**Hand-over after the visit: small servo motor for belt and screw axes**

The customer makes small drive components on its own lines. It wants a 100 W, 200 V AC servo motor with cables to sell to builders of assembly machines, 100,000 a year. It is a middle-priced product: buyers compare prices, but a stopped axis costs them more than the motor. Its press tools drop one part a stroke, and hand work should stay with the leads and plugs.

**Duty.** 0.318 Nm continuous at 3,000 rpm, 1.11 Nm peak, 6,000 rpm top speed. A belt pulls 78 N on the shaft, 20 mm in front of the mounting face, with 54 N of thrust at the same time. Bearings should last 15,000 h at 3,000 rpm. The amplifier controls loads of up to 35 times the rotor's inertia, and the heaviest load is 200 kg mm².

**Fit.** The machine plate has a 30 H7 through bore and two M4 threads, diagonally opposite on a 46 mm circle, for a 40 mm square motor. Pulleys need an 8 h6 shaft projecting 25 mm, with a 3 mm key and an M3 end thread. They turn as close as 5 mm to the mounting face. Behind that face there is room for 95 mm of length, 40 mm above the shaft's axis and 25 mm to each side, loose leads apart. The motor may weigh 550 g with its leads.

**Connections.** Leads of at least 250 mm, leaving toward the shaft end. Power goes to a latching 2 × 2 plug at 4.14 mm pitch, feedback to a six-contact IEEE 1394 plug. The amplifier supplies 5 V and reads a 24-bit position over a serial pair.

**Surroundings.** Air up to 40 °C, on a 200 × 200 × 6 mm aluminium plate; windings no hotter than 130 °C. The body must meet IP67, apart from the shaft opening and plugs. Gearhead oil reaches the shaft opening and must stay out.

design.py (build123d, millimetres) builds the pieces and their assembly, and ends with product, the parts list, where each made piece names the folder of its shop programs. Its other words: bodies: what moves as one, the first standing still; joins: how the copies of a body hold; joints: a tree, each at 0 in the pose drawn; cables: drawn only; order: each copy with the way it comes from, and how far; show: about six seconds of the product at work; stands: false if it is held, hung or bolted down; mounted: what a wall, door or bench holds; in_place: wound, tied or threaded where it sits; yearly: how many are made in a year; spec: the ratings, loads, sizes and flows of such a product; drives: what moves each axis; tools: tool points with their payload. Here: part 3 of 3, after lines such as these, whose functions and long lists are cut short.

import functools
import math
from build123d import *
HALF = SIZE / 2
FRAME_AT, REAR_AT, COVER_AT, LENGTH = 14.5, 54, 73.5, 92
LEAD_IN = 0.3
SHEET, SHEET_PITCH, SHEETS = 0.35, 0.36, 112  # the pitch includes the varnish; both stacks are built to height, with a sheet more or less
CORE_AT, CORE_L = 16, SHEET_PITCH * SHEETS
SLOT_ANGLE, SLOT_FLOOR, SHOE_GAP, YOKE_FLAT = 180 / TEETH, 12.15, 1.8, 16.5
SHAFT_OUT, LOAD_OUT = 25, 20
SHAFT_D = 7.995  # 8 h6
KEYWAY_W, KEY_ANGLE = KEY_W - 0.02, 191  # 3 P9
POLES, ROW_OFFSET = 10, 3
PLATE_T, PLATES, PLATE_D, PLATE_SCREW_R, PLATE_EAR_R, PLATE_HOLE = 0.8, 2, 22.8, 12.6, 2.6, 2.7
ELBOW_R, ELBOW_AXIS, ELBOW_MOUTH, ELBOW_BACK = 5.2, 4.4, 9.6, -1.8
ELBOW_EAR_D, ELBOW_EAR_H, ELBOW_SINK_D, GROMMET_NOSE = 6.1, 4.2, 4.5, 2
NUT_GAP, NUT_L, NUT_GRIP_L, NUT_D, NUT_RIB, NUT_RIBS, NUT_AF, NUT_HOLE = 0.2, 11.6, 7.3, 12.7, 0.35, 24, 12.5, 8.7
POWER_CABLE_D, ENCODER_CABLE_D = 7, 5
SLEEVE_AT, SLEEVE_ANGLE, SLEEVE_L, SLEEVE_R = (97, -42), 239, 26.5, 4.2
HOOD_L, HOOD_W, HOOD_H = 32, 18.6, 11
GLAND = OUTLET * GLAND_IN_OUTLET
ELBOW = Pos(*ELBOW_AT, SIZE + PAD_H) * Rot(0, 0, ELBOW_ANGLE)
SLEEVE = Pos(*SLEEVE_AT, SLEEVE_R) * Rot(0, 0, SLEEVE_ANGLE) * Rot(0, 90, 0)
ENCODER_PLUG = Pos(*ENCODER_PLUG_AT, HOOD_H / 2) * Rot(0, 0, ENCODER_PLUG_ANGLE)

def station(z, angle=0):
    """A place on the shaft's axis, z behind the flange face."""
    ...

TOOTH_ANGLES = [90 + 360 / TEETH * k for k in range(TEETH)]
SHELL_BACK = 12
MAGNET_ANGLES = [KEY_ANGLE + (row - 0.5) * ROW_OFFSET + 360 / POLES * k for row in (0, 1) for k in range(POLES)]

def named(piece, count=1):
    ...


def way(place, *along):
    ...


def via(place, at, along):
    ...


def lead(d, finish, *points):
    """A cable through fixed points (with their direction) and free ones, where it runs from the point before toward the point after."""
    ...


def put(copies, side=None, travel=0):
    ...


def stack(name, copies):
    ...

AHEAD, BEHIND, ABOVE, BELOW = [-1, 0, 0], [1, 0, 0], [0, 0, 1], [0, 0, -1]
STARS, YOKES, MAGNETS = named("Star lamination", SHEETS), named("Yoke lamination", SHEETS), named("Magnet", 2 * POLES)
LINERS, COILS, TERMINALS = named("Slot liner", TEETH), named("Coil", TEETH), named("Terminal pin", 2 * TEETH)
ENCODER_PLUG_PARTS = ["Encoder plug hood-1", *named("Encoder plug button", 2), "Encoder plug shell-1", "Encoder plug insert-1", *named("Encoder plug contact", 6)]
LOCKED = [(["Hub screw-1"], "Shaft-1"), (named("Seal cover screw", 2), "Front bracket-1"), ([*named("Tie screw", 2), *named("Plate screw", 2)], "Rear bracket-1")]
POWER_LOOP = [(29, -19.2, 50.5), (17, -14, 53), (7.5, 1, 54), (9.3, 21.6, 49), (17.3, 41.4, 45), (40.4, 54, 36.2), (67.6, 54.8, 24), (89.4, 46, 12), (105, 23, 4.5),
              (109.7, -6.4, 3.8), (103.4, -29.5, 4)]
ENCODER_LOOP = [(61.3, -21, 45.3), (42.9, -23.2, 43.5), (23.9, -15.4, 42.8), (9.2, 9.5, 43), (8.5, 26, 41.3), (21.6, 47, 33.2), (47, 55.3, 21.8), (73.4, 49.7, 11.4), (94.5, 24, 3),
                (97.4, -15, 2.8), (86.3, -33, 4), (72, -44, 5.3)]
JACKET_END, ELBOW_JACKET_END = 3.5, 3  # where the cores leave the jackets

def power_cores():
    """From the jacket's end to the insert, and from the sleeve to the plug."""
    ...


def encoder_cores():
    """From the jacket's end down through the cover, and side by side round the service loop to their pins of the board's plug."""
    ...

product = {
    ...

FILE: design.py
    "joins": [
        *[[a, b, "glue"] for sheets in (STARS, YOKES) for a, b in zip(sheets, sheets[1:])],  # self-bonding varnish
        *[[s, y, "press"] for s, y in zip(STARS, YOKES)],  # shrunk on
        *[[y, "Frame-1", "press"] for y in YOKES[:int((REAR_AT - LEAD_IN - CORE_AT) / SHEET_PITCH)]],  # shrunk on
        *[["Rear insulator-1", p, "overmould"] for p in TERMINALS],
        *[[COILS[k // 2], p, "solder"] for k, p in enumerate(TERMINALS)],
        *[[p, "Connection board-1", "solder"] for p in (*TERMINALS, "Power socket-1")],
        *[["Potting-1", c, "glue"] for c in (*COILS, *LINERS, "Front insulator-1", "Rear insulator-1", "Power socket-1")],  # it bonds to the core and the board as well
        *[[c, "Shaft-1", "press"] for c in ("Key-1", "Rotor key-1", *named("Rotor core", 2), *named("Balance ring", 2), "Front bearing inner ring-1", "Rear bearing inner ring-1")],
        *[[m, f"Rotor core-{k // POLES + 1}", "glue"] for k, m in enumerate(MAGNETS)],
        ["Magnet band-1", "Magnet-1", "tie"],  # wound wet round all twenty, and cured
        ["Code disc-1", "Encoder hub-1", "glue"],
        *[[screw, part, "glue"] for screws, part in LOCKED for screw in screws],  # thread locker
        # Anaerobic sealant, which leaves the bare joint faces in metal contact for the earth; the tie screws carry the load
        *[["Frame-1", bracket, "glue"] for bracket in ("Front bracket-1", "Rear bracket-1")],
        ["Lip seal-1", "Front bracket-1", "press"],  # and shut in by the seal cover
        ["Power insert-1", "Power outlet-1", "press"],
        ["Optical sensor-1", "Encoder board-1", "solder"],
        ["Board header-1", "Encoder board-1", "solder"],
        ["Board plug-1", "Board header-1", "press"],  # held by its contacts and friction ribs, and pulled by hand
        *[[c, "Encoder cover-1", "press"] for c in named("Threaded insert", 2)],  # knurled, and set with heat
    ],
    "joints": [{"name": "shaft", "type": "hinge", "on": "stator", "moves": "rotor", "at": [0, 0, HALF], "axis": AHEAD}],  # forward is anticlockwise from the load
    # The whole wound stator drives all twenty magnets, and the oil seal takes a tenth of the rated torque
    "drives": [{"joint": "shaft", "by": [STARS[SHEETS // 4], "Magnet-1"], "rated": 0.318, "peak": 1.11, "speed": 6000 * 6, "brake": False}],
    "tools": [{"on": "Shaft-1", "at": [-LOAD_OUT, 0, HALF], "payload_kg": 7.95}],  # it carries no weight: this is the 78 N that a belt may pull
    # Both rails come from the amplifier, which also holds the fuses, the overload trip and the stop circuit (safe torque off); there is no brake or fan.
    # Motor: 200 V three-phase, 0.93 A rated and 3.1 A peak: power plug 1 U, 2 V, 3 W > 7 mm cable, 4 x 0.3 mm2 > insert > socket > connection board > 12 coils in star.
    # A phase has 7.0 ohms. Warm, the air gap gives 0.369 N m at 0.93 A and 1.18 N m at 3.1 A, of which the iron takes 0.016; cold, it generates 155 V at 6000 rpm.
    # Its heat leaves through potting, core, frame and flange: on a 200 x 200 x 6 plate in air of 40 C the winding reaches an estimated 120 C at the rated torque.
    # Earth: power plug 4 > the same cable and insert > the blade of the earth tag > toothed washer and screw on a bare seat of the rear bracket.
    "cables": [
        lead(POWER_CABLE_D, "#232326 rubber", via(GLAND, (0, 0, JACKET_END), (0, 0, 1)), via(GLAND, (0, 0, NUT_GAP + NUT_L + 0.5), (0, 0, 1)), *POWER_LOOP,
             via(SLEEVE, (0, 0, 0), (0, 0, 1)), via(SLEEVE, (0, 0, SLEEVE_L - 7), (0, 0, 1))),
        lead(ENCODER_CABLE_D, "#232326 rubber", via(ELBOW, (ELBOW_JACKET_END, 0, ELBOW_AXIS), (1, 0, 0)), via(ELBOW, (ELBOW_MOUTH + GROMMET_NOSE, 0, ELBOW_AXIS), (1, 0, 0)), *ENCODER_LOOP,
             via(ENCODER_PLUG, (HOOD_L, 0, 0), (-1, 0, 0)), via(ENCODER_PLUG, (SHELL_BACK, 0, 0), (-1, 0, 0))),
        *power_cores(),
        *encoder_cores(),
    ],
    "order": [
        stack("star", STARS),
        stack("yoke", YOKES),
        # The pins aren't pushed in: the insulator is moulded round them
        {"group": "terminals", "steps": [put("Rear insulator-1"), put(TERMINALS, BEHIND, 4)]},
        {"group": "connection", "steps": [put("Connection board-1"), put("Power socket-1", BEHIND, 3)]},
        {"group": "wound stator", "steps": [
            put("@star"),
            # The liners' flaps stand open while the coils are wound, and are then tucked in between them; drawn shut
            *[put(liner, way(station(0, a + SLOT_ANGLE), 1, 0, 0), 8) for liner, a in zip(LINERS, TOOTH_ANGLES)],
            put("Front insulator-1", AHEAD, 4),
            put("@terminals", BEHIND, 4),
            *[{"put": [coil], "in_place": "wound"} for coil in COILS],
            put("@yoke", AHEAD, 46),  # warmed, down to a plate that stops it flush with the star
            put("@connection", BEHIND, 5),  # with the socket one tooth from the yoke's key
            put("Frame-1", AHEAD, 46),  # warmed, along the key, until the core meets its lip
            {"put": ["Potting-1"], "in_place": "poured"}]},
        {"group": "magnet rotor", "steps": [
            put("Shaft-1"),
            put("Balance ring-1", BEHIND, 66),
            put("Rotor key-1", way(station(0, KEY_ANGLE), 1, 0, 0), 4),
            *[put(c, BEHIND, 66) for c in ("Rotor core-1", "Rotor core-2", "Balance ring-2")],
            *[put(m, way(station(0, a), 1, 0, 0), 5) for m, a in zip(MAGNETS, MAGNET_ANGLES)],
            {"put": ["Magnet band-1"], "in_place": "wound"},
            put(["Front bearing inner ring-1", "Front bearing outer ring-1"], AHEAD, 40)]},
        {"group": "rear end", "steps": [put("Rear bracket-1"), put("Earth washer-1", AHEAD, 15), put("Earth tag-1", AHEAD, 15), put("Earth screw-1", AHEAD, 20)]},
        {"group": "board", "steps": [put("Encoder board-1"), put("Optical sensor-1", AHEAD, 3), put("Board header-1", BEHIND, 3)]},
        {"group": "cover", "steps": [put("Encoder cover-1"), put(named("Threaded insert", 2), ABOVE, 5)]},
        {"group": "elbow", "steps": [put("Encoder elbow-1"), put("Encoder grommet-1", BELOW, 10)]},
        {"group": "outlet", "steps": [put("Power outlet-1"), put("Power insert-1", BELOW, 12)]},
        put("Front bracket-1"),
        put("Wave washer-1", BEHIND, 15),
        put("@wound stator", BEHIND, 8),
        put("@magnet rotor", BEHIND, 90),
        put("@rear end", BEHIND, 25),
        put(named("Tie washer", 2), AHEAD, 8),
        put(named("Tie screw", 2), AHEAD, 68),
        put(["Rear bearing inner ring-1", "Rear bearing outer ring-1"], BEHIND, 14),
        *[put(leaf, BEHIND, 9) for leaf in named("Clamp plate", PLATES)],
        put(named("Plate screw", 2), BEHIND, 13),
        put("Magnetic shield-1", BEHIND, 5),
        put("Board carrier-1", BEHIND, 5),
        put("Encoder hub-1", BEHIND, 14),
        put("Hub screw-1", BEHIND, 12),
        # The disc is laid on wet adhesive. While the shaft turns in its own bearings, its tracks are centred under a camera to 0.002 (0.8 arc minutes). Then a current
        # from U to V and W locks the rotor, the disc's index is turned to the sensor's place, the centring is checked, and UV light cures the adhesive.
        put("Code disc-1", BEHIND, 6),
        put("@board", BEHIND, 5),
        put(named("Board spring washer", 3), BEHIND, 3),
        put(named("Board screw", 3), BEHIND, 16),
        put("Cover gasket-1", BEHIND, 14),
        # The lead's plug has been passed through the elbow's gasket and the cover's hole, and is mated by hand on the open board.
        put("Board plug-1", BELOW, 5),
        put("@cover", BEHIND, 14),
        put(named("Cover spring washer", 2), BEHIND, 6),
        put(named("Cover screw", 2), BEHIND, 26),
        put("Elbow gasket-1", ABOVE, 3),
        put("@elbow", ABOVE, 3),
        put(named("Elbow spring washer", 2), ABOVE, 9),
        put(named("Elbow screw", 2), ABOVE, 14),
        put("Outlet gasket-1", ABOVE, 3),
        put("@outlet", ABOVE, 14),
        put(named("Outlet washer", 2), ABOVE, 9),

        put(named("Outlet spring washer", 2), ABOVE, 9),
        put(named("Outlet screw", 2), ABOVE, 20),
        # Nut, bush, outlet and grommet are threaded onto their cables before the inner plugs are crimped on
        put("Gland bush-1", way(GLAND, 0, 0, 1), 5),
        put("Gland nut-1", way(GLAND, 0, 0, 1), 14),
        put("Lip seal-1", AHEAD, 30),
        put("Seal cover-1", AHEAD, 25),
        put(named("Seal cover screw", 2), AHEAD, 8),
        put("Key-1", way(station(0, KEY_ANGLE), 1, 0, 0), 4),
        # The sleeve and both plugs go on along their cables, and hang on them
        put("Shrink sleeve-1", ABOVE, 10),
        put(["Power plug-1", *named("Power contact", 4)], ABOVE, 12),
        put(ENCODER_PLUG_PARTS, ABOVE, 12),
        # At the final test the motor is driven against a master encoder; the pole offset and the angle error that are left are written to the encoder's memory.
    ],
    "show": [{"move": {"shaft": 90}, "seconds": 0.8}, {"move": {"shaft": 180}, "seconds": 0.8}, {"move": {"shaft": -180}, "seconds": 1.4}, {"move": {"shaft": 1080}, "seconds": 3, "steady": True}],
    "stands": False,
    "mounted": ["Front bracket-1"],
    "spec": {
        "grams": 530,  # 490 for the motor, and an estimate of 40 for the leads and plugs
        "volts": 200,
        "watts": 100,
        "ip": 67,  # the body alone, without the shaft's opening and the loose plugs
        "mates": [["Front bracket-1", "PCD 46"]],
        "loads": [{"on": "Shaft-1", "newtons": 78, "way": BELOW, "at": [-LOAD_OUT, 0, HALF + SHAFT_D / 2]}, {"on": "Shaft-1", "newtons": 54, "way": BEHIND, "at": [-SHAFT_OUT, 0, HALF]},
                  {"joint": "shaft", "newton_metres": 1.11}],
    },
}
